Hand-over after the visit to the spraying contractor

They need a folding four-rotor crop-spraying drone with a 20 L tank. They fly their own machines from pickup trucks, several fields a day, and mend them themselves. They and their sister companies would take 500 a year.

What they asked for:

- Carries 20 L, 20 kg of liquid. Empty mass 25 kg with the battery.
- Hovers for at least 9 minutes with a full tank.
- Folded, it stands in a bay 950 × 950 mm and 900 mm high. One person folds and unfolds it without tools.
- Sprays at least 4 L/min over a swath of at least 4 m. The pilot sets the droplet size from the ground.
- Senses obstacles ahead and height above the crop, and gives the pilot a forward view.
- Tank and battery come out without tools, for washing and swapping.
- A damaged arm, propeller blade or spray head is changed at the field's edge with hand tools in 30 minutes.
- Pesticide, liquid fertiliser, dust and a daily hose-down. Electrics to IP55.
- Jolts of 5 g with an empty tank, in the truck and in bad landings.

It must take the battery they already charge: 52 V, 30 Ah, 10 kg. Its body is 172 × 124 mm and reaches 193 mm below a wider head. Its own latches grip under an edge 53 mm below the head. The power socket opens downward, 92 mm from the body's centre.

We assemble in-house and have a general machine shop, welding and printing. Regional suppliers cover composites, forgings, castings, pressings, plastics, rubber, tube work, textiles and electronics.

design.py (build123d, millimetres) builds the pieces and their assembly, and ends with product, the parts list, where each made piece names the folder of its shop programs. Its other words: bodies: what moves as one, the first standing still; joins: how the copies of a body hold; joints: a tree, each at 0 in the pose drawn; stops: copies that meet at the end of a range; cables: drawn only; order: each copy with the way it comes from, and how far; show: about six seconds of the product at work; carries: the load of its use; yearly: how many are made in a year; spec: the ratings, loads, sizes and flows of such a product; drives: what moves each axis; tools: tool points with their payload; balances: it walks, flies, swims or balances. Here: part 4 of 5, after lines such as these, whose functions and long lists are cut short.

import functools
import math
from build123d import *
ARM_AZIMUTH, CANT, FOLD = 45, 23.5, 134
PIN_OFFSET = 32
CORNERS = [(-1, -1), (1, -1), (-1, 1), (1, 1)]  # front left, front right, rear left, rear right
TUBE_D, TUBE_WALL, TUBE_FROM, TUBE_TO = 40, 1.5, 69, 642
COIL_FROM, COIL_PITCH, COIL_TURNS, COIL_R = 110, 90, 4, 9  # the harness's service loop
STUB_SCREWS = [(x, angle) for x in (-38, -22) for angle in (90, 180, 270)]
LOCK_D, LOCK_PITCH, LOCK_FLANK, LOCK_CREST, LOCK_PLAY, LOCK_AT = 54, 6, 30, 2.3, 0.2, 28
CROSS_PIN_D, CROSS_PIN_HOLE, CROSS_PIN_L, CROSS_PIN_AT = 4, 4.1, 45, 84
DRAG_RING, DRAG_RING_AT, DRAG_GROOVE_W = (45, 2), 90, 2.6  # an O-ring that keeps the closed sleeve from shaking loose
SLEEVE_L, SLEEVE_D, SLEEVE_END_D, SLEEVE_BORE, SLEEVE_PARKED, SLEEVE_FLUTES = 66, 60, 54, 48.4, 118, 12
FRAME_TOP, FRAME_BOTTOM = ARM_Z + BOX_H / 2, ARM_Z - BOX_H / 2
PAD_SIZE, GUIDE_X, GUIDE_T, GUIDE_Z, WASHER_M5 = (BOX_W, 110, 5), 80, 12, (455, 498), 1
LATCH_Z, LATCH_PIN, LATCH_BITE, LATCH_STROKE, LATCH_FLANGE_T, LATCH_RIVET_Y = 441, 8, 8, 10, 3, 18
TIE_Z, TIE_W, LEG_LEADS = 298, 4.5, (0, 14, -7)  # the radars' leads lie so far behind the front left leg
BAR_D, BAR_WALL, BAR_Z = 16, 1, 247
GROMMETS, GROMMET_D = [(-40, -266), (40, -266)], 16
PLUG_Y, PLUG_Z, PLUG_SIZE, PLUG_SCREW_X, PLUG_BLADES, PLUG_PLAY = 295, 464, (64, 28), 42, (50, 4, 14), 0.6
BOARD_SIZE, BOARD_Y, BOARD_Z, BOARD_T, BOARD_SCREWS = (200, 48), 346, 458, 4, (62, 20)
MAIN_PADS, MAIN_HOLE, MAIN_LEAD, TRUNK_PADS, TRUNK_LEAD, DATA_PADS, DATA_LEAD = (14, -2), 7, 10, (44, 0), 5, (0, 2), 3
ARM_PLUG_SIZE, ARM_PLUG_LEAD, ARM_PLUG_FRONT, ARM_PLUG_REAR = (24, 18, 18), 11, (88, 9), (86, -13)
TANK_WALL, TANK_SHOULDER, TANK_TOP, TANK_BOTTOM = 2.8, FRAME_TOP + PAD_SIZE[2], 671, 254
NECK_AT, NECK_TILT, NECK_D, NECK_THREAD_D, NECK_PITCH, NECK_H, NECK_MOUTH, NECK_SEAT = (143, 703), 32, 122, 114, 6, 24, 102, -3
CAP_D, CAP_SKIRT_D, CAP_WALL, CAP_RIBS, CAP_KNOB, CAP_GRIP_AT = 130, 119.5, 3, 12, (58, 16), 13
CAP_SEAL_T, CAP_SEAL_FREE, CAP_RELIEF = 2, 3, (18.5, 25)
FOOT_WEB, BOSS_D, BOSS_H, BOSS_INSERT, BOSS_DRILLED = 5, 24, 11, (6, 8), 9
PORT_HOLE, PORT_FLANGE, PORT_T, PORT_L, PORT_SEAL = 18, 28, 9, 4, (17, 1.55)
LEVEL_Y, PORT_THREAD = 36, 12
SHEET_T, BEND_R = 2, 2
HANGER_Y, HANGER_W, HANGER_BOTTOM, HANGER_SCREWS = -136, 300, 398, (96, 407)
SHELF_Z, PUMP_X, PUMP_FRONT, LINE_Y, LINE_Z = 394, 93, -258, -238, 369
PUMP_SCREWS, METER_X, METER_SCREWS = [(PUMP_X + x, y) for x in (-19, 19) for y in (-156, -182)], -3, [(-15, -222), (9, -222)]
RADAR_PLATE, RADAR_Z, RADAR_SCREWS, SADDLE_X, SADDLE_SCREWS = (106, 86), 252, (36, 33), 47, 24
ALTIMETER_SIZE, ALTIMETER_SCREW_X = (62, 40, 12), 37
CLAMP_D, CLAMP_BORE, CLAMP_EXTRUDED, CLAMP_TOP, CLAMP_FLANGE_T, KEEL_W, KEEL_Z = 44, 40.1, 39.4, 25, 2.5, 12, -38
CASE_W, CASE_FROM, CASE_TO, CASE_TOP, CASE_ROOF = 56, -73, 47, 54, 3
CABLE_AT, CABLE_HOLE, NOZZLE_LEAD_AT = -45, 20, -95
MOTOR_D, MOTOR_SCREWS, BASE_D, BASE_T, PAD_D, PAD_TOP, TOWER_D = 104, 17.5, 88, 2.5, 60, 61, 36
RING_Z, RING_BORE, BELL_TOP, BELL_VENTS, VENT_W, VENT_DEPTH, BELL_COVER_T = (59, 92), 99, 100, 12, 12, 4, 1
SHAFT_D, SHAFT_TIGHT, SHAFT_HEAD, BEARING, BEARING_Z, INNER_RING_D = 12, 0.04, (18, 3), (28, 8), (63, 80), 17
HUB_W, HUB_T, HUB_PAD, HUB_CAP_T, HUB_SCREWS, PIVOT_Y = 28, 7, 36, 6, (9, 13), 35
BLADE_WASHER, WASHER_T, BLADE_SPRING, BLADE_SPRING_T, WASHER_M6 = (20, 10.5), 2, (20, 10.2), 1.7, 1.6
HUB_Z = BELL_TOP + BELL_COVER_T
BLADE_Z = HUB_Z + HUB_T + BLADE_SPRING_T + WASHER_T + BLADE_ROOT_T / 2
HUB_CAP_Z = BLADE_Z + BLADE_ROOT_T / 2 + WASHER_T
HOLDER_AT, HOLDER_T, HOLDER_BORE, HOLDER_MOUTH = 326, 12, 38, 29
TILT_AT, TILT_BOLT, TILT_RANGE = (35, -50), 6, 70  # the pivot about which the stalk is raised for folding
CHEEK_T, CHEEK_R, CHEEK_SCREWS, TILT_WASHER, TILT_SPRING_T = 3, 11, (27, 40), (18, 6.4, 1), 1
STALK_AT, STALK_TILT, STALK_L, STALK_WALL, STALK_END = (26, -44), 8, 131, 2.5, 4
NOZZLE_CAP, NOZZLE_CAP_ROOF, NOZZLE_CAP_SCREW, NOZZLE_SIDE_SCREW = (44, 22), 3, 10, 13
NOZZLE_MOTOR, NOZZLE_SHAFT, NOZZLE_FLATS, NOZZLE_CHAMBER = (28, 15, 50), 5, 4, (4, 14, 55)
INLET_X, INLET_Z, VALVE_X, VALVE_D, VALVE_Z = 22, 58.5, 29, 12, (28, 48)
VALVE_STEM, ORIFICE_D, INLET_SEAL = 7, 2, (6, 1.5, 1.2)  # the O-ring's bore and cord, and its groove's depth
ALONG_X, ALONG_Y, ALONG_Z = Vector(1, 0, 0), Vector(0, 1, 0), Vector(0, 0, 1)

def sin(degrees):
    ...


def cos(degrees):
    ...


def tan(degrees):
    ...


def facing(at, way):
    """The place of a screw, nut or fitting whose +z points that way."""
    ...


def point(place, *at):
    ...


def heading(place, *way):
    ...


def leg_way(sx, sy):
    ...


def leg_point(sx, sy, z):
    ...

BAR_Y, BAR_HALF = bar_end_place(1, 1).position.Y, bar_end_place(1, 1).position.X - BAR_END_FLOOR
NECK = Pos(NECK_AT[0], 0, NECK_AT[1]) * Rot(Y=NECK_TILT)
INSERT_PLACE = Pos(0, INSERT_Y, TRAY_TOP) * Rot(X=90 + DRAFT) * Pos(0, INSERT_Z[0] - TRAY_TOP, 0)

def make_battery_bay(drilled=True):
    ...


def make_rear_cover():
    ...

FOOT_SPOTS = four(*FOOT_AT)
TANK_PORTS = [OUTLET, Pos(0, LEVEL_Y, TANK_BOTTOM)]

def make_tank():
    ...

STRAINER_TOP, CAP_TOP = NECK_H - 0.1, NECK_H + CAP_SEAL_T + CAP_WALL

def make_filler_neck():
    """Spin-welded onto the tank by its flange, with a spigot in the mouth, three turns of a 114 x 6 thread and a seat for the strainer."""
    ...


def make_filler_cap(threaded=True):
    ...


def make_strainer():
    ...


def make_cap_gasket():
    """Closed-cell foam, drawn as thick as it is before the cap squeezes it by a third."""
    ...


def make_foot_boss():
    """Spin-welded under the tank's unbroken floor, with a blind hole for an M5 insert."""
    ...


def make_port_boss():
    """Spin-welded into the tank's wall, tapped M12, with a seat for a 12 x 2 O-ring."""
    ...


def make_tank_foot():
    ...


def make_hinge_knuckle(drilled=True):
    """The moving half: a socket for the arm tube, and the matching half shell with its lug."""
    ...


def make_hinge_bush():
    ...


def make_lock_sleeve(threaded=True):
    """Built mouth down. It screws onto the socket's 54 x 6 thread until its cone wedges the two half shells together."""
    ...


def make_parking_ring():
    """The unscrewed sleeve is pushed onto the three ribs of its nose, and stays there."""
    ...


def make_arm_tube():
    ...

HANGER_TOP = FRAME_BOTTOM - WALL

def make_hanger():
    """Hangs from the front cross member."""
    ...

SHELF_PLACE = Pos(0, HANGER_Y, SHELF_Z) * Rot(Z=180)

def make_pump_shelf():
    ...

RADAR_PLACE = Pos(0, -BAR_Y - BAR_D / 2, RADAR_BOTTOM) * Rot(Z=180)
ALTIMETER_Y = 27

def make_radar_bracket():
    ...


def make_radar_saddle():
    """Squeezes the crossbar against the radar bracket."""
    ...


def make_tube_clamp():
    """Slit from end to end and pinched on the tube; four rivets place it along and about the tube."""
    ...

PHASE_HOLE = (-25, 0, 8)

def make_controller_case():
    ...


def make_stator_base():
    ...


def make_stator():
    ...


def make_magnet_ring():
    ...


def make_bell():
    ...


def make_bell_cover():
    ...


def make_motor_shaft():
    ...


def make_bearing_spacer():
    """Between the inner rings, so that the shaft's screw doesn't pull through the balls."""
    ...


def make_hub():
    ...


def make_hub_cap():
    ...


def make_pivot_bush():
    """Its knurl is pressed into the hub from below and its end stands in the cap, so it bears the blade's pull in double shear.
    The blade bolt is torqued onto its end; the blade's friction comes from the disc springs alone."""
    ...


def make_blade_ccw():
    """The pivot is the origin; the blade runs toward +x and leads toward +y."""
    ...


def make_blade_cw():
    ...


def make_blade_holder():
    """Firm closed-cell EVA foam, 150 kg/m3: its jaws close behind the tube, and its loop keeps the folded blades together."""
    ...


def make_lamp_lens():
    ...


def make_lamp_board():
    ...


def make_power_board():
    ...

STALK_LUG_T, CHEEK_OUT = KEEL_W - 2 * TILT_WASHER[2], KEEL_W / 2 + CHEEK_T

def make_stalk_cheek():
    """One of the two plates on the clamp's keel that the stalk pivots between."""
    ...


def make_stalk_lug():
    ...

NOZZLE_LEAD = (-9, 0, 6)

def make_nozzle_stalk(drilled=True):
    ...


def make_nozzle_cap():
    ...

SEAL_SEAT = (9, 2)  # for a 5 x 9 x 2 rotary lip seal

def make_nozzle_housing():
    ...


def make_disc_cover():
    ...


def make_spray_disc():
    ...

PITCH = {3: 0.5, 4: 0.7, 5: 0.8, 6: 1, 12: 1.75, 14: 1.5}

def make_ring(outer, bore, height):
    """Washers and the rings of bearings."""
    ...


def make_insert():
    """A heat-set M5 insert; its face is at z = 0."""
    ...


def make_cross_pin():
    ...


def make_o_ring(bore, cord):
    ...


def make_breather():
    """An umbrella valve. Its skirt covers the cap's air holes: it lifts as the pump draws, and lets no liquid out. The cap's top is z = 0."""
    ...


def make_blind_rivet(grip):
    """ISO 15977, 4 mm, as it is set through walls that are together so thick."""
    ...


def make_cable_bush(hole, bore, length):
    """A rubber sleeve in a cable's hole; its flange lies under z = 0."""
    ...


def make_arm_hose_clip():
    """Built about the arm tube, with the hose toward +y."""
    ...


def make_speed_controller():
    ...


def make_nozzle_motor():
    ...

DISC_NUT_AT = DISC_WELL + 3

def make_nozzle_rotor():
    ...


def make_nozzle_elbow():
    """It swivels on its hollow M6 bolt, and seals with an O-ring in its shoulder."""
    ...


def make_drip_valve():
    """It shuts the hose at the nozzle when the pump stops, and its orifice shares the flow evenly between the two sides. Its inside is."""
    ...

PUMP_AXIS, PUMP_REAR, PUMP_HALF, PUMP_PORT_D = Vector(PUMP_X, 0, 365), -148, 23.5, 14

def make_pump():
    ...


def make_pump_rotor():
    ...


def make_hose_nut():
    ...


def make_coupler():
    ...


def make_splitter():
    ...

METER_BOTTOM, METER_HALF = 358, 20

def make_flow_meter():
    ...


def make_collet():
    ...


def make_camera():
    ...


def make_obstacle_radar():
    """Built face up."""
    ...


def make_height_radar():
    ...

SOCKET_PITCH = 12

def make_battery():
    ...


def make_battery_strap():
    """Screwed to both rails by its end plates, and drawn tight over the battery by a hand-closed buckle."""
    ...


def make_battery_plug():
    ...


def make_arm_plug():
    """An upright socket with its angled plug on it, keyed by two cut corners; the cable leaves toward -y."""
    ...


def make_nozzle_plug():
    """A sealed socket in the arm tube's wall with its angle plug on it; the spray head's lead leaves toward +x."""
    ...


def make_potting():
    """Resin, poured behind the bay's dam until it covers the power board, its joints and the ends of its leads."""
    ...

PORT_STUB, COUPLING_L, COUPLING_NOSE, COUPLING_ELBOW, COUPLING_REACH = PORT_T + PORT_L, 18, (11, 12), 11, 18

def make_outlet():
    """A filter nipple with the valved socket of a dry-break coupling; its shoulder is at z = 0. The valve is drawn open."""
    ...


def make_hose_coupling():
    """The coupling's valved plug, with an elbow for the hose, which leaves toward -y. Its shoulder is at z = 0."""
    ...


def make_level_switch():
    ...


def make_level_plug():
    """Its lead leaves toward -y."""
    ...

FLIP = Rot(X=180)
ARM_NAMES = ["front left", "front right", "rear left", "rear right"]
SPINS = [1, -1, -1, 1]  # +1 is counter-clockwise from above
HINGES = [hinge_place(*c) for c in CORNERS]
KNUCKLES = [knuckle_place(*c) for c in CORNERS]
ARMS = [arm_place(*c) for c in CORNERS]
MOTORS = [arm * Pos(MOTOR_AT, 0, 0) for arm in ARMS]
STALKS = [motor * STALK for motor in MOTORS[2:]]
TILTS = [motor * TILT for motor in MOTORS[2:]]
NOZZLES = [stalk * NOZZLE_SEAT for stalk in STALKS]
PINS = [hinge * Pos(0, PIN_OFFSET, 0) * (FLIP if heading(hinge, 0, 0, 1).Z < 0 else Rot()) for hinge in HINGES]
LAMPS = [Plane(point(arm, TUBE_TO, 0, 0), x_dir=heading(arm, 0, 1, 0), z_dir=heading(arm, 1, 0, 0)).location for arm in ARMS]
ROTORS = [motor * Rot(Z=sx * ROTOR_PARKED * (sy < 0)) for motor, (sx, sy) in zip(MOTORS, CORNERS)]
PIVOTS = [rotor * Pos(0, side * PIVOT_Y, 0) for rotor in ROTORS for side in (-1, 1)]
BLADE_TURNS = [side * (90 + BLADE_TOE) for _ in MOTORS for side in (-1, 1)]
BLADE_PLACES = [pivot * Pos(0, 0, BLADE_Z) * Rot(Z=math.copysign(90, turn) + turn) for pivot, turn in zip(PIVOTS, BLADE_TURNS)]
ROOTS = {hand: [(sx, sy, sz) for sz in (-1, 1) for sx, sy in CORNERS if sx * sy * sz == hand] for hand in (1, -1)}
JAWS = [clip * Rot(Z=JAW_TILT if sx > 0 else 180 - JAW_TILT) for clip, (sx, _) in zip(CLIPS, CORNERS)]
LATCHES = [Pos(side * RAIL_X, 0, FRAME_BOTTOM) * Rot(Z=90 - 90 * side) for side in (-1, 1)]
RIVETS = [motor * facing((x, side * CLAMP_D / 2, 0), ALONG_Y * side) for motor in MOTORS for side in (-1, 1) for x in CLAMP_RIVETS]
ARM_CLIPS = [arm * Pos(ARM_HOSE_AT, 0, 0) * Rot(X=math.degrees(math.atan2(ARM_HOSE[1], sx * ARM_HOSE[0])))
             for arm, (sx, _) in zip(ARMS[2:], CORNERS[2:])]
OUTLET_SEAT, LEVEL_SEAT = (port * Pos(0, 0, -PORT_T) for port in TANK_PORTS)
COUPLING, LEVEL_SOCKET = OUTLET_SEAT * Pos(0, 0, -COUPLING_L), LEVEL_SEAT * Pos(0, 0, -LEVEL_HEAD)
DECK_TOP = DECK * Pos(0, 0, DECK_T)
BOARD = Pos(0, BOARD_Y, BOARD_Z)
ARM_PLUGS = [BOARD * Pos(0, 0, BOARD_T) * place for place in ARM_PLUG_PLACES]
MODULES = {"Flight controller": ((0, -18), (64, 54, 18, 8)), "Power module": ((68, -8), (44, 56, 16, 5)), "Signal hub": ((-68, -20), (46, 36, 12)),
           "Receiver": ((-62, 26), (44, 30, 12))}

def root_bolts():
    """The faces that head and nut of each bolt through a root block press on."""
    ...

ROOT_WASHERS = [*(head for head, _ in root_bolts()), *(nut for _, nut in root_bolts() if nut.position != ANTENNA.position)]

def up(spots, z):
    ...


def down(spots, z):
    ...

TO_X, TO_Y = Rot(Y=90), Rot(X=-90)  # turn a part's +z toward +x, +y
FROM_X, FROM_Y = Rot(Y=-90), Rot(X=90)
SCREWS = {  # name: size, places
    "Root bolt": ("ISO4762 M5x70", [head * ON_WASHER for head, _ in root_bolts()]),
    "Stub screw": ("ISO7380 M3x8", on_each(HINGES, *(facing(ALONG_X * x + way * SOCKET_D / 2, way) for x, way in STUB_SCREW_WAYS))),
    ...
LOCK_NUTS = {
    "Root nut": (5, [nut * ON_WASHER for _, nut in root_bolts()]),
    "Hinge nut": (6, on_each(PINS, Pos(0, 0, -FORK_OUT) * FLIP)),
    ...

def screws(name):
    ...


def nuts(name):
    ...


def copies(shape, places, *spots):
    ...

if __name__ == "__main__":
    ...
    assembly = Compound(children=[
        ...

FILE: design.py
        Pos() * make_battery_bay(),  # Battery bay-1
        Pos() * make_rear_cover(),  # Rear cover-1
        BOARD * make_power_board(),  # Power board-1
        *copies(make_arm_plug(), ARM_PLUGS),  # Arm plug
        Pos() * make_potting(),  # Potting-1
        Pos() * make_battery_plug(),  # Battery plug-1
        Pos() * make_battery(),  # Battery-1
        Pos() * make_battery_strap(),  # Battery strap-1
        Pos() * make_tank(),  # Tank-1
        NECK * make_filler_neck(),  # Filler neck-1
        NECK * make_filler_cap(),  # Filler cap-1
        NECK * make_strainer(),  # Strainer-1
        NECK * Pos(0, 0, NECK_H + CAP_SEAL_T - CAP_SEAL_FREE) * make_cap_gasket(),  # Cap gasket-1
        NECK * Pos(0, 0, CAP_TOP + CAP_KNOB[1]) * make_breather(),  # Breather-1
        *copies(make_foot_boss(), up(FOOT_SPOTS, TANK_BOTTOM)),  # Foot boss

        *copies(make_insert(), down(FOOT_SPOTS, TANK_BOTTOM - BOSS_H)),  # Foot insert
        *copies(make_tank_foot(), up(FOOT_SPOTS, TANK_BOTTOM)),  # Tank foot
        *copies(make_port_boss(), TANK_PORTS),  # Port boss
        *copies(make_o_ring(PORT_THREAD, 2), TANK_PORTS, Pos(0, 0, PORT_SEAL[1] / 2 - PORT_T)),  # Port seal
        OUTLET_SEAT * make_outlet(),  # Outlet filter-1
        COUPLING * make_hose_coupling(),  # Hose coupling-1
        LEVEL_SEAT * make_level_switch(),  # Level switch-1
        LEVEL_SOCKET * make_level_plug(),  # Level plug-1
        Pos(0, HANGER_Y, HANGER_TOP) * make_hanger(),  # Hanger-1
        SHELF_PLACE * make_pump_shelf(),  # Pump shelf-1
        Pos() * make_pump(),  # Pump-1
        Pos() * make_pump_rotor(),  # Pump rotor-1
        *copies(make_hose_nut(), [Pos(PUMP_X, LINE_Y, LINE_Z)], FROM_X * Pos(0, 0, 33), TO_X * Pos(0, 0, 33)),  # Hose nut
        Pos(PUMP_X + 58, LINE_Y, LINE_Z) * TO_X * make_coupler(),  # Coupler-1
        Pos(PUMP_X + 88, LINE_Y, LINE_Z) * TO_X * make_splitter(),  # Splitter-1
        Pos() * make_flow_meter(),  # Flow meter-1
        Pos(METER_X + METER_HALF, LINE_Y, LINE_Z) * TO_X * make_collet(),  # Collet-1
        Pos() * make_camera(),  # Camera-1
        RADAR_PLACE * make_radar_bracket(),  # Radar bracket-1
        *copies(make_radar_saddle(), [Pos(side * SADDLE_X, -BAR_Y, BAR_Z) * TO_X for side in (-1, 1)]),  # Radar saddle
        Pos(0, -BAR_Y - BAR_D / 2 - SHEET_T, RADAR_Z) * FROM_Y * make_obstacle_radar(),  # Obstacle radar-1
        RADAR_PLACE * Pos(0, ALTIMETER_Y, 0) * make_height_radar(),  # Height radar-1
        *copies(make_hinge_knuckle(), KNUCKLES),  # Hinge knuckle
        *copies(make_hinge_bush(), PINS),  # Hinge bush
        *copies(make_cross_pin(), KNUCKLES, Pos(CROSS_PIN_AT, 0, -CROSS_PIN_L / 2)),  # Cross pin
        *copies(make_o_ring(*DRAG_RING), KNUCKLES, Pos(DRAG_RING_AT, 0, 0) * TO_X),  # Drag ring
        *copies(make_arm_tube(), ARMS),  # Arm tube
        *copies(make_lock_sleeve(), KNUCKLES, Pos(SLEEVE_PARKED, 0, 0) * TO_X),  # Lock sleeve
        *copies(make_parking_ring(), ARMS, Pos(SLEEVE_PARKED + SLEEVE_L, 0, 0)),  # Parking ring
        *copies(make_tube_clamp(), MOTORS),  # Tube clamp
        *copies(make_blind_rivet((CLAMP_D - TUBE_D) / 2 + TUBE_WALL + 0.2), RIVETS),  # Clamp rivet
        *copies(make_cable_bush(CABLE_HOLE, CABLE_HOLE - 2, 10), MOTORS, Pos(CABLE_AT, 0, CLAMP_TOP) * FLIP),  # Harness grommet
        *copies(make_controller_case(), MOTORS),  # Controller case
        *copies(make_speed_controller(), MOTORS),  # Speed controller
        *copies(make_cable_bush(PHASE_HOLE[2], 6.2, PAD_TOP - CASE_TOP + CASE_ROOF), MOTORS, Pos(*PHASE_HOLE[:2], CASE_TOP - CASE_ROOF)),  # Phase grommet
        *copies(make_stator_base(), MOTORS),  # Stator base
        *copies(make_stator(), MOTORS),  # Stator
        *copies(make_ring(BEARING[0], INNER_RING_D + 0.1, BEARING[1]), MOTORS, *(Pos(0, 0, z) for z in BEARING_Z)),  # Bearing outer ring
        *copies(make_ring(INNER_RING_D, SHAFT_D, BEARING[1]), MOTORS, *(Pos(0, 0, z) for z in BEARING_Z)),  # Bearing inner ring
        *copies(make_bearing_spacer(), MOTORS, Pos(0, 0, BEARING_Z[0] + BEARING[1])),  # Bearing spacer
        *copies(make_magnet_ring(), MOTORS),  # Magnet ring
        *copies(make_bell(), ROTORS),  # Bell
        *copies(make_motor_shaft(), MOTORS),  # Motor shaft
        *copies(make_ring(15, 5.3, 1.2), MOTORS, Pos(0, 0, BEARING_Z[0] - 1.2)),  # Shaft washer
        *copies(make_bell_cover(), ROTORS, Pos(0, 0, BELL_TOP)),  # Bell cover
        *copies(make_hub(), ROTORS),  # Hub
        *copies(make_hub_cap(), ROTORS, Pos(0, 0, HUB_CAP_Z)),  # Hub cap
        *copies(make_pivot_bush(), PIVOTS, Pos(0, 0, HUB_Z)),  # Pivot bush
        *copies(make_ring(*BLADE_SPRING, BLADE_SPRING_T), PIVOTS, Pos(0, 0, HUB_Z + HUB_T)),  # Blade spring
        *copies(make_ring(*BLADE_WASHER, WASHER_T), PIVOTS, Pos(0, 0, HUB_Z + HUB_T + BLADE_SPRING_T), Pos(0, 0, HUB_CAP_Z - WASHER_T)),  # Blade washer
        *copies(make_ring(12, 6.4, WASHER_M6), PIVOTS, Pos(0, 0, HUB_CAP_Z + HUB_CAP_T)),  # Blade bolt washer
        *copies(make_blade_ccw(), [place for k, place in enumerate(BLADE_PLACES) if SPINS[k // 2] > 0]),  # Blade CCW
        *copies(make_blade_cw(), [place for k, place in enumerate(BLADE_PLACES) if SPINS[k // 2] < 0]),  # Blade CW
        *copies(make_blade_holder(), ARMS[2:], Plane.YZ.offset(HOLDER_AT).location),  # Blade holder
        *copies(make_arm_hose_clip(), ARM_CLIPS),  # Arm hose clip
        *copies(make_lamp_board(), LAMPS),  # Lamp board
        *copies(make_lamp_lens(), LAMPS[::2]),  # Clear lens
        *copies(make_lamp_lens(), LAMPS[1::2]),  # Amber lens
        *copies(make_nozzle_plug(), MOTORS[2:], Pos(NOZZLE_LEAD_AT, 0, -TUBE_D / 2)),  # Nozzle plug
        *copies(make_stalk_cheek(), TILTS, Pos(0, 0, KEEL_W / 2), Pos(0, 0, -CHEEK_OUT)),  # Stalk cheek
        *copies(make_ring(*TILT_WASHER), TILTS, Pos(0, 0, STALK_LUG_T / 2), Pos(0, 0, -KEEL_W / 2)),  # Stalk washer
        *copies(make_ring(*TILT_WASHER[:2], TILT_SPRING_T), TILTS, Pos(0, 0, -CHEEK_OUT - TILT_SPRING_T)),  # Stalk spring
        *copies(make_stalk_lug(), TILTS),  # Stalk lug
        *copies(make_nozzle_stalk(), STALKS),  # Nozzle stalk
        *copies(make_nozzle_cap(), NOZZLES),  # Nozzle cap
        *copies(make_cable_bush(NOZZLE_LEAD[2], 4.1, NOZZLE_CAP_ROOF + STALK_END), NOZZLES, Pos(*NOZZLE_LEAD[:2], NOZZLE_CAP_ROOF) * FLIP),  # Nozzle grommet
        *copies(make_nozzle_housing(), NOZZLES),  # Nozzle housing
        *copies(make_nozzle_motor(), NOZZLES),  # Nozzle motor
        *copies(make_nozzle_rotor(), NOZZLES),  # Nozzle rotor
        *copies(make_ring(SEAL_SEAT[0], NOZZLE_SHAFT, SEAL_SEAT[1]), NOZZLES, Pos(0, 0, NOZZLE_MOTOR[2])),  # Shaft seal
        *copies(make_nozzle_elbow(), NOZZLES),  # Nozzle elbow
        *copies(make_o_ring(*INLET_SEAL[:2]), NOZZLES, Pos(INLET_X + INLET_SEAL[2] / 2, 0, INLET_Z) * TO_X),  # Inlet seal
        *copies(make_drip_valve(), NOZZLES, Pos(VALVE_X, 0, 0)),  # Drip valve
        *copies(make_spray_disc(), NOZZLES),  # Spray disc
        *copies(make_disc_cover(), NOZZLES),  # Disc cover
        *copies(make_ring(10, 5.3, WASHER_M5), ROOT_WASHERS),  # Root washer
        *screws("Root bolt"),  # Root bolt
        *screws("Stub screw"),  # Stub screw
        *screws("Hinge bolt"),  # Hinge bolt
        *screws("Leg bolt"),  # Leg bolt
        *screws("Clevis screw"),  # Clevis screw
        *screws("Leg clamp screw"),  # Leg clamp screw
        *screws("Bar screw"),  # Bar screw
        *screws("Tray screw"),  # Tray screw
        *screws("Hanger screw"),  # Hanger screw
        *screws("Bay screw"),  # Bay screw
        *screws("Rear cover screw"),  # Rear cover screw
        *screws("Strap screw"),  # Strap screw
        *screws("Canopy screw"),  # Canopy screw
        *screws("Post screw"),  # Post screw
        *screws("Insert screw"),  # Insert screw
        *screws("Deck screw"),  # Deck screw
        *screws("Board screw"),  # Board screw
        *screws("Plug screw"),  # Plug screw
        *screws("Shelf screw"),  # Shelf screw
        *screws("Pump screw"),  # Pump screw
        *screws("Meter screw"),  # Meter screw
        *screws("Radar screw"),  # Radar screw
        *screws("Saddle screw"),  # Saddle screw
        *screws("Aim screw"),  # Aim screw
        *screws("Height radar screw"),  # Height radar screw
        *screws("Foot screw"),  # Foot screw
        *screws("Pinch screw"),  # Pinch screw
        *screws("Case screw"),  # Case screw
        *screws("Motor screw"),  # Motor screw
        *screws("Shaft screw"),  # Shaft screw
        *screws("Hub screw"),  # Hub screw
        *screws("Blade bolt"),  # Blade bolt
        *screws("Cheek screw"),  # Cheek screw
        *screws("Stalk bolt"),  # Stalk bolt
        *screws("Stalk screw"),  # Stalk screw
        *screws("Nozzle screw"),  # Nozzle screw
        *screws("Nozzle side screw"),  # Nozzle side screw
        *nuts("Root nut"),  # Root nut
        *nuts("Hinge nut"),  # Hinge nut
        *nuts("Leg nut"),  # Leg nut
        *nuts("Clevis nut"),  # Clevis nut
        *nuts("Leg clamp nut"),  # Leg clamp nut
        *nuts("Bar nut"),  # Bar nut
        *nuts("Shelf nut"),  # Shelf nut
        *nuts("Radar nut"),  # Radar nut
        *nuts("Cheek nut"),  # Cheek nut
        *nuts("Stalk nut"),  # Stalk nut
        *nuts("Nozzle nut"),  # Nozzle nut
        *nuts("Disc nut"),  # Disc nut
    ])


# ---------------------------------------------------------------- product
NYLON, RUBBER, BLACK, ORANGE, ANODISED = "PA6-GF30", "rubber EPDM", "#1c1b1b plastic", "#ffa200 plastic", "#1a1a1c anodised"
ALLOY, PROFILE, SHEET, CAST = "aluminium 6061-T6", "aluminium 6063-T6", "aluminium 5052-H32", "aluminium A380"
MADE = {
    PROFILE: dict.fromkeys(["Rail", "Cross member", "Tube clamp", "Leg hoop", "Crossbar"], ANODISED),
    ALLOY: dict.fromkeys(["Crush spacer", "Arm stub", "Bar end", "Radar saddle", "Controller case", "Stator base", "Bell", "Hub", "Nozzle cap",
                          "Nozzle housing", "Hub cap", "Stalk cheek", "Stalk lug", "Hinge socket", "Hinge knuckle"], ANODISED),
    CAST: dict.fromkeys(["Root shell A", "Root shell B"], "#1c1b1b paint"),
    SHEET: dict.fromkeys(["Deck", "Hanger", "Pump shelf", "Radar bracket", "Bell cover"], ANODISED),
    NYLON: dict.fromkeys(["Lock sleeve", "Clip bracket A", "Clip bracket B", "Leg socket", "Leg clamp", "Nose tray",
                          "Battery bay", "Nozzle stalk", "Blade CCW", "Blade CW"], BLACK),
    "ASA": {"Canopy": ORANGE, "Rear cover": ORANGE},
    "PC": {"Nose insert": BLACK, "Clear lens": "#f4e4dc plastic", "Amber lens": "#ffcf70 plastic"},
    "HDPE": dict.fromkeys(["Tank", "Foot boss", "Port boss"], "#f4ece2 plastic") | {"Filler neck": BLACK},
    "PP": {"Filler cap": BLACK, "Strainer": "white plastic"},
    "acetal (POM)": {"Spray disc": BLACK, "Disc cover": BLACK},
    RUBBER: dict.fromkeys(["Clip jaw", "Parking ring", "Tank foot", "Tank pad", "Tank guide", "Tank key"], "black rubber"),
    "foam": dict.fromkeys(["Blade holder", "Stub bung", "Cap gasket"], "#262322 plastic"),
    "phosphor bronze": {"Hinge bush": "bronze"},
    "stainless steel 303": dict.fromkeys(["Motor shaft", "Bearing spacer", "Pivot bush"], "stainless steel"),
    "FR4": {"Power board": "green plastic", "Lamp board": "white plastic"},
}


def thread(male, d, start, end, pitch=None):
    return {"male": male, "d": d, "pitch": pitch or PITCH[d], "from": list(start), "to": list(end)}


def bought(name, grams, material="ABS", finish=BLACK, threads=()):
    return {"bought": name, "grams": grams, "material": material, "finish": finish, **({"threads": list(threads)} if threads else {})}


MOTOR = "frameless outer-rotor brushless motor 9625, 100 rpm/V, 52 V 4000 W"
NOZZLE_DRIVE = "brushless motor 2836 with CAN controller, 52 V 250 W, 16000 rpm"
PUMP = "diaphragm pump with brushless motor, 52 V 60 W, 5 L/min, IP67"
PLUNGER = "flanged index plunger with spring and rest position, 8 mm pin, 10 mm stroke"
pieces = {name: {"folder": "lamp_lens" if "lens" in name else name.lower().replace(" ", "_"), "material": material, "finish": finish}
          for material, names in MADE.items() for name, finish in names.items()}
pieces |= {name: {"bought": size, "finish": "stainless steel"} for name, (size, _) in SCREWS.items()}
pieces |= {name: {"bought": f"ISO10511 M{d}", "finish": "stainless steel"} for name, (d, _) in LOCK_NUTS.items()}
pieces |= {
    "Arm tube": bought(f"roll-wrapped carbon tube 40 x 37 x {TUBE_TO - TUBE_FROM}, drilled", 158, "carbon fibre", "#232122 plastic"),
    "Foam sleeve": bought("NBR foam grip sleeve 19.4 x 36 x 180", 16, "foam", "#262322 plastic"),
    "Cross pin": {"bought": "ISO2338 4x45"}, "Blade washer": {"bought": "NYLON M10"}, "Port seal": {"bought": "ORING 12x2"},
    "Drag ring": {"bought": "ORING 45x2"}, "Inlet seal": {"bought": "ORING 6x1.5"}, "Foot insert": {"bought": "INSERT M5x8"},
    "Blade bolt washer": {"bought": "ISO7089 M6"},
    "Blade spring": bought("pair of disc springs 20 x 10.2 x 0.5, bore to bore, free height 2.3, 195 N at 1.7", 1.8, "stainless spring steel 301",
                           "stainless steel"),
    "Stalk spring": bought("disc spring 18 x 6.2 x 0.7, free height 1.4, 550 N at 1", 1.2, "stainless spring steel 301", "stainless steel"),
    "Stalk washer": bought("nylon washer 18 x 6.4 x 1", 0.3, "PA6"),
    "Limiter": bought("compression limiter 8 x 5.5 x 5", 0.4, "aluminium", "aluminium"),
    **dict.fromkeys(["Clamp rivet", "Latch rivet"], bought("blind rivet ISO 15977 4 x 8", 0.5, "aluminium", "aluminium") | {"set": True}),
    "Tank latch": bought(PLUNGER, 22, "aluminium", ANODISED), "Latch pin": bought(PLUNGER, 18, "stainless steel 303", BLACK),
    "Cable tie": bought("cable tie 4.5 mm", 0.6, "PA6"),
    "Root washer": {"bought": "ISO7089 M5"}, "Shaft seal": bought("rotary lip seal 5 x 9 x 2, FKM", 0.2, "rubber FKM", "black rubber"),
    "Breather": bought("silicone umbrella valve 22 mm for a 6 mm hole", 0.6, "silicone", "black rubber"),
    "Bearing outer ring": {"bought": "BEARING 6001"}, "Bearing inner ring": {"bought": "BEARING 6001"},
    "Shaft washer": bought("large washer ISO 7093 M5", 1.5, "stainless steel 304", "stainless steel"),
    "Grommet": bought("rubber grommet 16 x 11", 2, RUBBER, "black rubber"),
    "Rail grommet": bought("rubber cable bush 24 x 22", 0.5, RUBBER, "black rubber"),
    "Phase grommet": bought("rubber cable bush 8 x 6", 0.3, RUBBER, "black rubber"),
    "Blanking plug": bought("blind rubber grommet 24", 1, RUBBER, "black rubber"), "Rail plug": bought("ribbed end plug for 50 x 20 tube", 4, "LDPE"),
    "Rail hose clip": bought("self-adhesive stand-off clip for 8 mm hose", 2, "PA6"),
    "Arm hose clip": bought("snap clip for 40 mm tube and 8 mm hose", 3, "PA6"),
    "Nozzle grommet": bought("rubber cable bush 6 x 4", 0.2, RUBBER, "black rubber"),
    "Nozzle plug": bought("sealed panel socket and angle plug, 2 power and 2 signal poles, 60 V 8 A, IP67", 8, "PA6"),
    "Battery strap": bought("nylon webbing strap 25 mm with hand-closed cam buckle and drilled end plates", 60, "PA6"),
    "Harness grommet": bought("rubber cable bush 20 x 18", 0.8, RUBBER, "black rubber"),
    "Stator": bought(MOTOR, 530, "copper", "copper"), "Magnet ring": bought(MOTOR, 200, "steel", "black paint"),
    "Speed controller": bought("potted field-oriented speed controller 14S 52 V 120 A, PWM and CAN, with fused lamp and nozzle outputs", 110,
                               "FR4", "#20352a plastic"),
    "Nozzle motor": bought(NOZZLE_DRIVE, 70, "steel", "steel"),
    "Nozzle rotor": bought(NOZZLE_DRIVE, 30, "steel", "steel", [thread(True, 3, (0, 0, DISC_NUT_AT + 5), (0, 0, DISC_NUT_AT - 0.3))]),
    "Nozzle elbow": bought("swivel elbow M6 with O-ring seat", 9, "stainless steel 316", "blackened steel",
                           [thread(True, 6, (INLET_X - 5, 0, INLET_Z), (INLET_X, 0, INLET_Z))]),
    "Drip valve": bought("push-in drip check valve 0.3 bar with 2 mm orifice, for 8 mm hose", 11, "stainless steel 316", "stainless steel"),
    "Pump": bought(PUMP, 330, NYLON, BLACK, [*(thread(False, 4, (x, y, SHELF_Z), (x, y, SHELF_Z - 8)) for x, y in PUMP_SCREWS),
                                             *(thread(True, PUMP_PORT_D, (PUMP_X + side * 44, LINE_Y, LINE_Z), (PUMP_X + side * 30, LINE_Y, LINE_Z))
                                               for side in (-1, 1))]),
    "Pump rotor": bought(PUMP, 70, "steel", "black paint"),
    "Hose nut": bought("hose union M14 x 1.5 for 12 mm hose", 6, "acetal (POM)", "#f59a23 plastic",
                       [thread(False, PUMP_PORT_D, (0, 0, 0), (0, 0, 11))]),
    "Coupler": bought("push-in stem coupler 12 mm", 9, "acetal (POM)", "#4f6fb5 plastic"),
    "Collet": bought("push-in cartridge 12 mm", 3, "acetal (POM)", "#4f6fb5 plastic"),
    "Splitter": bought("push-in splitter 12 mm to 2 x 8 mm", 13, "acetal (POM)"),
    "Flow meter": bought("electromagnetic flow meter 12 V 0.5 W, 0.3 to 10 L/min", 55,
                         threads=[thread(False, 3, (x, y, SHELF_Z), (x, y, SHELF_Z - 7)) for x, y in METER_SCREWS]),
    "Outlet filter": bought("tank outlet filter M12 with valved dry-break socket", 14, "acetal (POM)", "#3d4a78 plastic",
                            [thread(True, PORT_THREAD, (0, 0, PORT_STUB), (0, 0, 0))]),
    "Hose coupling": bought("valved dry-break plug with elbow for 12 mm hose", 9, "acetal (POM)", "#3d4a78 plastic"),
    "Level switch": bought("liquid level switch M12 with socket, 5 V", 14, "PP", "white plastic",
                           [thread(True, PORT_THREAD, (0, 0, PORT_STUB), (0, 0, 0))]),
    "Level plug": bought("sealed push-on angle plug, 2 poles, IP67", 3, "PA6"),
    "Camera": bought("pilot camera 12 V 2 W", 25), "Obstacle radar": bought("24 GHz obstacle radar, CAN, 12 V 2 W", 95),
    "Height radar": bought("24 GHz terrain radar, CAN, 12 V 2 W", 50,
                           threads=[thread(False, 3, (side * ALTIMETER_SCREW_X, 0, 0), (side * ALTIMETER_SCREW_X, 0, -5)) for side in (-1, 1)]),
    "Flight controller": bought("agricultural flight controller with inertial sensors, 5 V 4 W", 85, "aluminium", "grey paint"),
    "Power module": bought("power module 14S 52 V to 5 V 3 A and 12 V 3 A, with pump output", 60, "aluminium", ANODISED),
    "Signal hub": bought("CAN hub 12 V 0.5 W", 25), "Receiver": bought("2.4 GHz radio receiver 12 V 3 W", 40),
    "RTK antenna": bought("RTK receiver and compass on a mast, 5 V 1 W", 60, finish="white plastic"),
    "Radio antenna": bought("2.4 GHz swivel antenna with tab", 15),
    "Battery": bought("lithium-polymer battery 14S 51.8 V 30 Ah with switch, 400 A fuse, CAN protection board, thermistor and latches", 10000,
                      finish="#3a3a3c plastic"),
    "Battery plug": bought("anti-spark blade connector 60 V 400 A with data pins, its blades floating 1 mm each way", 90),
    "Arm plug": bought("sealed board socket and angle plug, 2 power and 4 signal poles, 100 A, IP67", 18, "PA6"),
    "Fold connector": bought("sealed round in-line connector 16 mm, 2 power and 4 signal poles, 100 A, IP67", 18, "PA6"),
    "Potting": bought("soft polyurethane potting resin", 105, "TPU", "#262322 plastic"),
}


def some(name, *numbers):
    return [f"{name}-{n}" for n in numbers]


def share(name, k, count=1):
    """The k-th lot of so many copies of a piece."""
    return some(name, *range(k * count + 1, (k + 1) * count + 1))


def one(name, k=0):
    return f"{name}-{k + 1}"


def shell(sx, sy, sz):
    return one("Root shell A" if sx * sy * sz > 0 else "Root shell B", ROOTS[sx * sy * sz].index((sx, sy, sz)))


def blades(k):
    return share("Blade CCW" if SPINS[k] > 0 else "Blade CW", k // 2, 2)


def lens(k):
    return one(["Clear lens", "Amber lens"][k % 2], k // 2)


def bracket(k):
    return one(["Clip bracket B", "Clip bracket A"][k % 2], k // 2)


def put(names, way=None, travel=0, **more):
    names = [names] if isinstance(names, str) else names
    return {"put": names, **({"from": list(way), "travel": travel} if way is not None else {}), **more}


def drive_in(name, k=0, count=None):
    """Steps that bring in the k-th lot of a kind of screw or nut, each along its own axis."""
    size, places = {**SCREWS, **LOCK_NUTS}[name]
    count, steps = count or len(places), {}
    for n in range(k * count, (k + 1) * count):
        steps.setdefault(tuple(round(v, 5) + 0 for v in heading(places[n], 0, 0, 1)), []).append(one(name, n))
    return [put(names, way, float(size.split("x")[1]) + 2 if name in SCREWS else 12) for way, names in steps.items()]


def group(name, *steps):
    return {"group": name, "steps": [s for step in steps for s in (step if isinstance(step, list) else [step])]}


def hinge(name, on, moves, place, **more):
    return {"name": name, "type": "hinge", "on": on, "moves": moves, "at": place.position, "axis": heading(place, 0, 0, 1), **more}


UP, DOWN = ALONG_Z, -ALONG_Z
LOCK_TURN = (SLEEVE_PARKED - LOCK_AT) / LOCK_PITCH * 360  # the sleeve is pushed for most of this way, and screwed for the last three turns
HOLDER_WAY, BLADE_SWING = 230, (193, 196)  # a blade swings until its leading or its trailing edge meets the hub
bodies, joins, joints, stops, drives, order = {"frame": []}, [], [], [], [], []

# Frame and landing gear
for k in (0, 1):
    grommets, outward = share("Rail grommet", k, 5), ALONG_X * (2 * k - 1)
    order.append(group(f"rail {k + 1}", put(one("Rail", k)), put(grommets[:3], -outward, 6),
                       put([*grommets[3:], one("Blanking plug", k), one("Rail hose clip", k)], outward, 6), put(one("Rail plug", k), ALONG_Y, 12)))
    joins += [*([name, one("Rail", k), "press"] for name in [*grommets, one("Blanking plug", k), one("Rail plug", k)]),
              [one("Rail hose clip", k), one("Rail", k), "glue"]]
order += [put([shell(*c, -1) for c in CORNERS]), put("@rail 1", UP, 40), put("@rail 2", UP, 40), put(some("Cross member", 1, 2), UP, 60),
          put(share("Crush spacer", 0, 4), UP, 55), put(share("Arm stub", 0, 4), UP, 40), put([shell(*c, 1) for c in CORNERS], UP, 40)]
for k, (sx, sy) in enumerate(CORNERS):
    limiters = [*share("Limiter", (k + 2) % 4, 4)[:2], *share("Limiter", k, 4)[2:]]  # an arm's clip stands on the other end's root block
    outward = heading(HINGES[k], 1, 0, 0)
    joins += [[one("Clip jaw", k), bracket(k), "glue"], [one("Foam sleeve", k), one("Leg hoop", k % 2), "press"],
              [one("Leg clamp", k), one("Leg hoop", k % 2), "clamp"], [one("Hinge socket", k), one("Arm stub", k), "glue"],  # epoxy
              [one("Stub bung", k), one("Arm stub", k), "press"], [one("Fold connector", k), one("Stub bung", k), "press"],
              *([limiter, flange, "press"] for limiter, flange in zip(limiters, [bracket(k)] * 2 + [one("Leg socket", k)] * 2))]
    order += [group(f"clip {k + 1}", put(bracket(k)), put(limiters[:2], UP * -sy, 8), put(one("Clip jaw", k), heading(JAWS[k], 0, 0, 1), 25)),
              put(f"@clip {k + 1}", UP * -sy, 30), put(one("Stub bung", k), outward, 15), put(one("Hinge socket", k), outward, 55),
              *drive_in("Stub screw", k, len(STUB_SCREWS)), put(one("Fold connector", k), outward, 105)]
order += [group("nose", put("Nose tray-1"), put(some("Grommet", 1, 2), UP, 10), put("Nose insert-1", heading(INSERT_PLACE, 0, 0, 1), 20),
                drive_in("Insert screw")), put("@nose", DOWN, 70), *drive_in("Tray screw"),
          put("Hanger-1", DOWN, 30), *drive_in("Hanger screw")]
for side in (0, 1):
    steps = [put(one("Leg hoop", side))]
    for k in (side, side + 2):
        along = -leg_way(*CORNERS[k])
        steps += [put(one("Foam sleeve", k), along=one("Leg hoop", side)), put(one("Leg clamp", k), along, 240), put(one("Leg socket", k), along, 45),
                  put(share("Limiter", k, 4)[2:], UP, 8), *drive_in("Leg bolt", k, 1), *drive_in("Leg nut", k, 1),
                  *drive_in("Leg clamp screw", k, 1), *drive_in("Leg clamp nut", k, 1)]
    order.append(group(f"legs {side + 1}", steps))
    order.append(put(f"@legs {side + 1}", DOWN, 40))
order += [put("Radio antenna-1", DOWN, 20), put(share("Root washer", 0, 20), UP, 5), *drive_in("Root bolt")]
for k, (sx, sy) in enumerate(CORNERS):  # the legs stand under the two outer nuts
    for numbers, way in (((1, 4, 5), {"way": DOWN, "travel": 450}), ((2, 3), {"path": [DOWN * 14, Vector(sx, sy, 0) * 220]})):
        seats = [list(root_bolts())[5 * k + n - 1][1].position for n in numbers]
        order += [put([one("Root washer", n) for n, at in enumerate(ROOT_WASHERS) if at.position in seats], **way),
                  put(some("Root nut", *(5 * k + n for n in numbers)), **way)]
for end in (0, 1):
    lower = leg_way(1, 2 * end - 1)
    order += [group(f"crossbar {end + 1}", put(one("Crossbar", end)), put(one("Bar end", 2 * end), -ALONG_X, 25),
                    put(one("Bar end", 2 * end + 1), ALONG_X, 25), drive_in("Bar screw", end, 2), drive_in("Bar nut", end, 2)),
              put(f"@crossbar {end + 1}", Vector(0, lower.Y, lower.Z).normalized(), 30), *drive_in("Clevis screw", end, 2),
              *drive_in("Clevis nut", end, 2)]

# Battery bay, avionics, pump and radars
AVIONICS = [*(one(name) for name in MODULES), "RTK antenna-1"]
order += [put("Battery bay-1", UP, 60), *drive_in("Bay screw"), group("power board", put("Power board-1"), put(share("Arm plug", 0, 4), UP, 10)),
          put("@power board", UP, 50), *drive_in("Board screw"), put("Potting-1", in_place="poured"),
          put("Battery plug-1", UP, 50), *drive_in("Plug screw"), put("Rear cover-1", UP, 30), *drive_in("Rear cover screw"),
          put("Deck-1", UP, 50), *drive_in("Deck screw"), put(AVIONICS, UP, 50), put("Canopy-1", UP, 130), *drive_in("Canopy screw"),
          *drive_in("Post screw"),
          group("pump", put(["Pump-1", "Pump rotor-1"]), put("Hose nut-1", -ALONG_X, 15), put("Hose nut-2", ALONG_X, 15),
                put("Coupler-1", ALONG_X, 15), put("Splitter-1", ALONG_X, 15)),
          group("meter", put("Flow meter-1"), put("Collet-1", ALONG_X, 12)),
          group("shelf", put("Pump shelf-1"), put("@pump", DOWN, 20), drive_in("Pump screw"), put("@meter", DOWN, 40), drive_in("Meter screw"),
                put("Camera-1", UP, 10)),
          put("@shelf", -ALONG_Y, 220), *drive_in("Shelf screw"), *drive_in("Shelf nut"),
          group("radars", put("Radar bracket-1"), put("Height radar-1", DOWN, 10), drive_in("Height radar screw"),
                put("Obstacle radar-1", -ALONG_Y, 45), drive_in("Radar screw"), drive_in("Radar nut")),
          put(some("Radar saddle", 1, 2), ALONG_Y, 25), put("@radars", -ALONG_Y, 30), *drive_in("Saddle screw"), *drive_in("Aim screw"),
          put("Cable tie-1", in_place="tied")]
joins += [*([name, "Deck-1", "glue"] for name in AVIONICS), ["Camera-1", "Pump shelf-1", "glue"],  # double-sided foam tape
          *([plug, "Power board-1", "solder"] for plug in share("Arm plug", 0, 4)), ["Potting-1", "Battery bay-1", "glue"],
          ["Cable tie-1", "Leg hoop-1", "tie"],
          *([grommet, "Nose tray-1", "press"] for grommet in some("Grommet", 1, 2)),
          # push-in fittings, each with a toothed collet and an O-ring
          ["Coupler-1", "Hose nut-2", "press"], ["Splitter-1", "Coupler-1", "press"], ["Collet-1", "Flow meter-1", "press"]]
bodies["pump rotor"] = ["Pump rotor-1"]
joints.append(hinge("pump", "frame", "pump rotor", facing(PUMP_AXIS + ALONG_Y * (PUMP_REAR - 20), ALONG_Y)))
drives.append({"joint": "pump", "by": ["Pump-1", "Pump rotor-1"], "rated": 0.16, "peak": 0.3, "speed": 21000, "brake": False})

# Tank and battery
NECK_WAY = heading(NECK, 0, 0, 1)
BOSSES = share("Foot boss", 0, 4) + some("Port boss", 1, 2)
for k, side in enumerate(["left", "right"]):  # the latches are pulled out while the tank goes in
    latch, pin = f"{side} tank latch", [one("Tank latch", k), one("Latch pin", k)]
    bodies[latch] = pin[1:]
    joints.append({"name": latch, "type": "slide", "on": "frame", "moves": latch, "at": point(LATCHES[k], 0, 0, LATCH_Z - FRAME_BOTTOM),
                   "axis": heading(LATCHES[k], 1, 0, 0), "range": [0, LATCH_STROKE], "holds_by": pin})
order += [put(some("Tank pad", 1, 2), UP, 10), put("Tank pad-3", ALONG_X, 10), put("Tank pad-4", -ALONG_X, 10),
          put([*some("Tank guide", 1, 2), "Tank key-1"], ALONG_Y, 10), put(some("Tank guide", 3, 4), -ALONG_Y, 10),
          group("cap", put("Filler cap-1"), put("Cap gasket-1", -NECK_WAY, 30), put("Breather-1", -NECK_WAY, 10)),
          group("tank", put("Tank-1"), put([*share("Foot boss", 0, 4), "Port boss-2"], DOWN, 20), put(share("Foot insert", 0, 4), DOWN, 10),
                put(share("Tank foot", 0, 4), DOWN, 15), drive_in("Foot screw"), put("Port seal-2", DOWN, 5), put("Level switch-1", DOWN, 50),
                put("Port boss-1", -ALONG_Y, 10), put("Port seal-1", -ALONG_Y, 5), put("Outlet filter-1", -ALONG_Y, 20),
                put("Filler neck-1", NECK_WAY, 10), put("Strainer-1", NECK_WAY, 55), put("@cap", NECK_WAY, 28, lead=NECK_PITCH, at=NECK.position)),
          put("@tank", UP, 420), *(put([one("Tank latch", k), one("Latch pin", k)], heading(LATCHES[k], 1, 0, 0), 35) for k in (0, 1)),
          put(share("Latch rivet", 0, 4), DOWN, 10), put("Hose coupling-1", -ALONG_Y, 15), put("Level plug-1", DOWN, 10), put("Battery-1", UP, 220),
          put("Battery strap-1", UP, 110), *drive_in("Strap screw")]
joins += [*([boss, "Tank-1", "weld"] for boss in [*BOSSES, "Filler neck-1"]),  # spin-welded
          *([one("Foot insert", k), one("Foot boss", k), "press"] for k in range(4)),
          *([one("Tank pad", k), one("Rail", k % 2), "glue"] for k in range(4)), *(["Tank-1", one("Tank pad", k), "rests"] for k in (0, 1)),
          *([one("Tank guide", k), one("Cross member", k // 2), "glue"] for k in range(4)), ["Tank key-1", "Cross member-1", "glue"],
          ["Hose coupling-1", "Outlet filter-1", "snap"], ["Level plug-1", "Level switch-1", "press"], ["Cap gasket-1", "Filler cap-1", "press"],
          ["Breather-1", "Filler cap-1", "snap"],
          ["Battery-1", "Battery bay-1", "snap"]]  # two sprung latches of the battery's own, which a button draws in
bodies["filler cap"] = ["Filler cap-1", "Cap gasket-1", "Breather-1"]
joints.append({**hinge("filler cap", "frame", "filler cap", NECK), "type": "screw", "pitch": NECK_PITCH, "range": [0, NECK_H / NECK_PITCH * 360],
               "comes_out": True})
stops.append({"joint": "filler cap", "at": 0, "between": ["Cap gasket-1", "Filler neck-1"]})

# Arms
for k, name in enumerate(ARM_NAMES):
    mine = lambda piece_name, count=1: share(piece_name, k, count)
    my = lambda piece_name: one(piece_name, k)
    out, across, top, pin = heading(ARMS[k], 1, 0, 0), heading(ARMS[k], 0, 1, 0), heading(ARMS[k], 0, 0, 1), heading(PINS[k], 0, 0, 1)
    arm, fold, rotor, rear = f"{name} arm", f"{name} fold", f"{name} rotor", k - 2
    raised = {f"{name} stalk": TILT_RANGE} if rear >= 0 else {}  # the stalk is raised on its pivot to pass the leg and the ground
    outer, inner, washers, rivets = mine("Bearing outer ring", 2), mine("Bearing inner ring", 2), mine("Blade washer", 4), mine("Clamp rivet", 4)
    bodies[arm] = [*map(my, ["Hinge knuckle", "Hinge bush", "Cross pin", "Drag ring", "Arm tube", "Parking ring", "Tube clamp", "Controller case",
                             "Speed controller", "Harness grommet", "Phase grommet", "Stator base", "Stator", "Lamp board"]), lens(k), *outer,
                   *rivets, *mine("Pinch screw", 3), *mine("Case screw", 4), *mine("Motor screw", 4)]
    bodies[f"{name} sleeve"] = mine("Lock sleeve")
    bodies[rotor] = [*map(my, ["Bell", "Magnet ring", "Motor shaft", "Bearing spacer", "Shaft washer", "Shaft screw", "Bell cover", "Hub",
                               "Hub cap"]), *inner, *washers, *mine("Hub screw", 4),
                     *(copy for kind in ["Pivot bush", "Blade spring", "Blade bolt washer", "Blade bolt"] for copy in mine(kind, 2))]
    joins += [[my("Hinge bush"), my("Hinge knuckle"), "press"], [my("Arm tube"), my("Hinge knuckle"), "glue"],
              [my("Cross pin"), my("Hinge knuckle"), "glue"], [my("Parking ring"), my("Arm tube"), "glue"],
              [my("Tube clamp"), my("Arm tube"), "clamp"], [my("Speed controller"), my("Controller case"), "glue"],
              [my("Stator"), my("Stator base"), "glue"], [lens(k), my("Arm tube"), "glue"],  # the lamp sits in silicone, and can be cut free
              [my("Lamp board"), lens(k), "glue"], [my("Magnet ring"), my("Bell"), "glue"], [my("Phase grommet"), my("Controller case"), "press"],
              [my("Motor shaft"), my("Bell"), "press"],  # it only centres the bell, which the shaft's screw clamps under the head
              [my("Shaft screw"), my("Motor shaft"), "glue"],  # thread locker
              [my("Harness grommet"), my("Tube clamp"), "press"], *([bush, my("Hub"), "press"] for bush in mine("Pivot bush", 2)),
              *([ring, my("Stator base"), "press"] for ring in outer)]  # the shaft's screw clamps the inner rings and their spacer
    joints += [hinge(fold, "frame", arm, HINGES[k] * Pos(0, PIN_OFFSET, 0), range=[-FOLD, 0], holds_by=[my("Clip jaw"), my("Arm tube")], after=raised),
               {"name": f"{name} lock", "type": "screw", "pitch": LOCK_PITCH, "on": arm, "moves": f"{name} sleeve",
                "at": point(ARMS[k], SLEEVE_PARKED + SLEEVE_L / 2, 0, 0), "axis": -out, "range": [0, LOCK_TURN],
                "after": {fold: -FOLD}, "holds_by": [my("Parking ring"), my("Lock sleeve")]},
               hinge(rotor, arm, rotor, MOTORS[k] * Pos(0, 0, BEARING_Z[1]), after={fold: -FOLD})]
    stops += [{"joint": fold, "at": -FOLD, "between": [my("Hinge knuckle"), my("Hinge socket")]},
              {"joint": fold, "at": 0, "between": [my("Arm tube"), my("Clip jaw")]},
              {"joint": f"{name} lock", "at": LOCK_TURN, "between": [my("Lock sleeve"), my("Hinge knuckle")]},
              {"joint": f"{name} lock", "at": 0, "between": [my("Lock sleeve"), my("Parking ring")]}]
    drives.append({"joint": rotor, "by": [my("Stator"), my("Magnet ring")], "rated": 7.1, "peak": 11, "speed": 21000, "brake": False})
    for n, blade in enumerate(blades(k)):
        turn = BLADE_TURNS[2 * k + n]
        bodies[f"{name} blade {n + 1}"] = [blade]
        joints.append(hinge(f"{name} blade {n + 1}", rotor, f"{name} blade {n + 1}", PIVOTS[2 * k + n] * Pos(0, 0, BLADE_Z),
                            range=sorted([0, -math.copysign(BLADE_SWING[turn * SPINS[k] > 0], turn)]), after={fold: -FOLD},
                            holds_by=[washers[2 * n + 1], blade]))
    order += [group(f"bell {k + 1}", put(my("Bell")), put(my("Motor shaft"), top, 45), put(my("Magnet ring"), -top, 15)),
              group(f"motor {k + 1}", put(my("Stator base")), put([outer[0], inner[0]], -top, 25), put(my("Bearing spacer"), top, 25),
                    put([outer[1], inner[1]], top, 15), put(my("Stator"), top, 35), put(f"@bell {k + 1}", top, 40),
                    put(my("Shaft washer"), -top, 15), drive_in("Shaft screw", k, 1)),
              group(f"drive {k + 1}", put(my("Controller case")), put(f"@motor {k + 1}", top, 10), drive_in("Motor screw", k, 4),
                    put(my("Phase grommet"), -top, 40), put(my("Speed controller"), -top, 35)),
              group(f"hub {k + 1}", put(my("Hub")), put(mine("Pivot bush", 2), -top, 30)),
              group(f"lamp {k + 1}", put(lens(k)), put(my("Lamp board"), -out, 15))]
    steps = [put(my("Hinge knuckle")), put(my("Hinge bush"), pin, 35), put(my("Drag ring"), out, 45), put(my("Arm tube"), out, 70),
             put(my("Cross pin"), pin, 50), put(my("Lock sleeve"), out, 530), put(my("Parking ring"), out, 480),
             *([put(one("Arm hose clip", rear), out, 220)] if rear >= 0 else []),
             put(my("Tube clamp"), out, 135), *drive_in("Pinch screw", k, 3), put(rivets[:2], -across, 10), put(rivets[2:], across, 10),
             put(my("Harness grommet"), top, 12),
             put(f"@drive {k + 1}", top, 30), *drive_in("Case screw", k, 4),  # the controller's lead goes down the tube first, plug foremost
             put(f"@lamp {k + 1}", out, 15), put(my("Bell cover"), top, 10), put(f"@hub {k + 1}", top, 10),
             put(mine("Blade spring", 2), top, 25), put(washers[::2], top, 25)]
    if rear >= 0:
        its, way, disc, stalk = lambda piece_name: one(piece_name, rear), heading(NOZZLES[rear], 0, 0, 1), f"{name} disc", f"{name} stalk"
        cheeks, shims = share("Stalk cheek", rear, 2), share("Stalk washer", rear, 2)
        bodies[arm] += [*map(its, ["Arm hose clip", "Nozzle plug", "Stalk bolt", "Stalk spring", "Stalk nut"]), *cheeks, *shims,
                        *share("Cheek screw", rear, 2), *share("Cheek nut", rear, 2)]
        joins += [[its("Arm hose clip"), my("Arm tube"), "clamp"], [its("Nozzle plug"), my("Arm tube"), "glue"]]
        bodies[stalk] = [*map(its, ["Stalk lug", "Nozzle stalk", "Nozzle cap", "Nozzle grommet", "Nozzle housing", "Nozzle motor", "Shaft seal",
                                    "Nozzle elbow", "Inlet seal", "Drip valve"]), *share("Stalk screw", rear, 2), *share("Nozzle screw", rear, 2),
                         *share("Nozzle nut", rear, 2), *share("Nozzle side screw", rear, 4)]
        bodies[disc], bodies[f"{name} holder"] = [*map(its, ["Nozzle rotor", "Spray disc", "Disc cover", "Disc nut"])], [its("Blade holder")]
        joins += [[its("Nozzle grommet"), its("Nozzle cap"), "press"], [its("Nozzle motor"), its("Nozzle housing"), "glue"],
                  [its("Drip valve"), its("Nozzle elbow"), "press"],
                  [its("Shaft seal"), its("Nozzle housing"), "press"], [its("Disc cover"), its("Spray disc"), "weld"]]  # ultrasonic
        stops += [{"joint": stalk, "at": end, "between": [its("Stalk lug"), my("Tube clamp")]} for end in (0, TILT_RANGE)]
        # the disc spring presses both washers with 550 N: 1.8 N m of friction, against 0.5 N m from the raised stalk's weight
        joints += [hinge(stalk, arm, stalk, TILTS[rear], range=[0, TILT_RANGE], holds_by=[shims[0], its("Stalk lug")]),
                   hinge(disc, stalk, disc, NOZZLES[rear] * Pos(0, 0, 40)),
                   # the foam grips the tube; it is slid off the blades, pulled off sideways and stays on the ground
                   {"name": f"{name} holder", "type": "slide", "on": arm, "moves": f"{name} holder", "at": point(ARMS[k], HOLDER_AT, 0, 0),
                    "axis": (-out + top * 0.25).normalized(), "range": [0, HOLDER_WAY],
                    "loose": True, "after": {fold: -FOLD, f"{ARM_NAMES[rear]} fold": -FOLD}}]
        drives.append({"joint": disc, "by": [its("Nozzle motor"), its("Nozzle rotor")], "rated": 0.145, "peak": 0.25, "speed": 96000, "brake": False})
        order += [group(f"disc {k + 1}", put(its("Spray disc")), put(its("Disc cover"), -way, 15)),
                  group(f"inlet {k + 1}", put(its("Nozzle elbow")), put(its("Inlet seal"), heading(NOZZLES[rear], -1, 0, 0), 8)),
                  group(f"nozzle {k + 1}", put(its("Nozzle housing")), put(its("Shaft seal"), -way, 50),
                        put([its("Nozzle motor"), its("Nozzle rotor")], -way, 75), put(f"@inlet {k + 1}", heading(NOZZLES[rear], 1, 0, 0), 12),
                        put(its("Drip valve"), -way, 10), put(f"@disc {k + 1}", way, 20), drive_in("Disc nut", rear, 1)),
                  group(stalk, put(its("Nozzle stalk")), put(its("Stalk lug"), top, 10), drive_in("Stalk screw", rear, 2),
                        put(its("Nozzle cap"), way, 10), drive_in("Nozzle screw", rear, 2), drive_in("Nozzle nut", rear, 2),
                        put(its("Nozzle grommet"), way, 30), put(f"@nozzle {k + 1}", way, 20), drive_in("Nozzle side screw", rear, 4))]
        steps += [put(its("Nozzle plug"), -top, 6), put(cheeks[0], -across, 10), *drive_in("Cheek screw", rear, 2), *drive_in("Stalk bolt", rear, 1),
                  put(shims[0], across, 30), put(f"@{stalk}", across, 30), put(shims[1], across, 20), put(cheeks[1], across, 20),
                  *drive_in("Cheek nut", rear, 2), put(its("Stalk spring"), across, 15), *drive_in("Stalk nut", rear, 1),
                  put(its("Blade holder"), top, 50)]
    steps += [*(put(blade, top, 50) for blade in blades(k)[::SPINS[k]]), put(washers[1::2], top, 12), put(my("Hub cap"), top, 10),
              *drive_in("Hub screw", k, 4), put(mine("Blade bolt washer", 2), top, 5), *drive_in("Blade bolt", k, 2)]
    order += [group(arm, steps), put(f"@{arm}", heading(KNUCKLES[k], 0, -1, 0), 60), *drive_in("Hinge bolt", k, 1), *drive_in("Hinge nut", k, 1)]


# ---------------------------------------------------------------- cables and hoses
def run(d, corners, body="frame", place=Pos()):
    """Stations along straight runs that are joined by bends of a little over three diameters."""
    points = [point(place, *c) for c in corners]
    ways = [(b - a).normalized() for a, b in zip(points, points[1:])]
    stations = [[body, points[0], ways[0]]]
    for corner, come, go in zip(points[1:], ways, ways[1:]):
        back = 3.2 * d * tan(come.get_angle(go) / 2)
        stations += [[body, corner - come * back, come], [body, corner + go * back, go]]
    return [*stations, [body, points[-1], ways[-1]]]


def cable(d, *runs, finish="black rubber"):
    return {"d": d, "finish": finish, "through": [station for r in runs for station in run(d, *r)]}


def lead(d, *corners, **more):
    return cable(d, [corners], **more)


def socket(module, n, side, reach):
    """The floor of a module's n-th socket on its front (-1) or back (+1), and a point so far before it."""
    (x, y), (width, depth, height, *_) = MODULES[module]
    at = point(DECK_TOP, x + (n - (width // 14 - 1) / 2) * SOCKET_PITCH, y + side * (depth / 2 - 2), height / 2)
    return [at, at + ALONG_Y * side * reach]


def grommet(side, x, y, top, bottom):
    return [(side * GROMMETS[1][0] + x, GROMMETS[1][1] + y, z) for z in (top, bottom)]


def down_the_leg(aside):
    """Tied behind the front left leg and the crossbar."""
    return [(-138 + aside, -184, 430 - aside), (-141 + aside, -181 - aside, 400),
            *(leg_point(-1, -1, z) + Vector(LEG_LEADS) + ALONG_X * aside for z in (380, 280)), (-170, -BAR_Y + 21, BAR_Z + aside)]


def mirrored(sx, *corners):
    return [(sx * x, y, z) for x, y, z in corners]


# Rails
#   52 V (42 to 58.8 V): the 14S battery, through its own switch and protection board, its 400 A fuse, the 400 A blade connector and two
#       25 mm2 leads; 119 A in loaded hover, 375 A with every drive at its peak. The potted power board shares it out to the four arms
#       (30 A each, 90 A peak, and 5 A more for a nozzle) and, behind a 10 A fuse, to the power module and the pump.
#   12 V 3 A: the power module, for the radars, camera, receiver, hub and flow meter. Each speed controller makes its own 12 V for its lamp.
#   5 V 3 A: the power module, for the flight controller, RTK receiver and level switch.
# Signals
#   The left trunk brings four throttles, their ground and the drives' CAN bus from the flight controller to the power board. Each arm plug
#   takes one throttle, ground and the bus; the battery's data lead joins the bus, and reports current and temperature.
# Loads
#   rotor motors: a speed controller each, on its arm harness (two 5.3 mm2 PTFE cores and two signal pairs), which parts at the fold connector;
#       it limits its current to 90 A and reports on the bus; sensorless, with no encoder or brake
#   nozzle motors: their own controllers, started, stopped and set in speed over the bus, on a four-core lead (fused 52 V and CAN) from the
#       rear speed controllers, which parts at the nozzle plug
#   pump: the power module's pump output; flow meter and level switch: inputs of the flight controller
#   radars: CAN, at the signal hub; camera and antenna: the receiver, which hangs on the flight controller
#   stop: the radio disarms all drives, and the battery's switch cuts the 52 V rail
BOARD_TOP, HARNESS_Z = BOARD_Z + BOARD_T, BOARD_Z + BOARD_T + ARM_PLUG_LEAD
TRUNK_Z, DRIP_Z, UNDER_KEEL = 486, 425, KEEL_Z - 5
FC, PMU, HUB, RX = MODULES
# A heat-set coil in the arm tube: it pays out the 90 mm that the fold takes, and draws them back in as the arm opens.
COIL = [(COIL_FROM + n * COIL_PITCH / 4, -COIL_R * cos(90 * n), COIL_R * sin(90 * n)) for n in range(4 * COIL_TURNS + 1)]
cables = [lead(d, (x, PLUG_Y + PLUG_SIZE[1] / 2, z), (x, BOARD_Y + y, z), (x, BOARD_Y + y, BOARD_TOP), finish=colour)
          for d, x, y, z, colour in ((MAIN_LEAD, *MAIN_PADS, 496, "red rubber"), (MAIN_LEAD, -MAIN_PADS[0], MAIN_PADS[1], 496, "black rubber"),
                                     (DATA_LEAD, *DATA_PADS, 480, "black rubber"))]
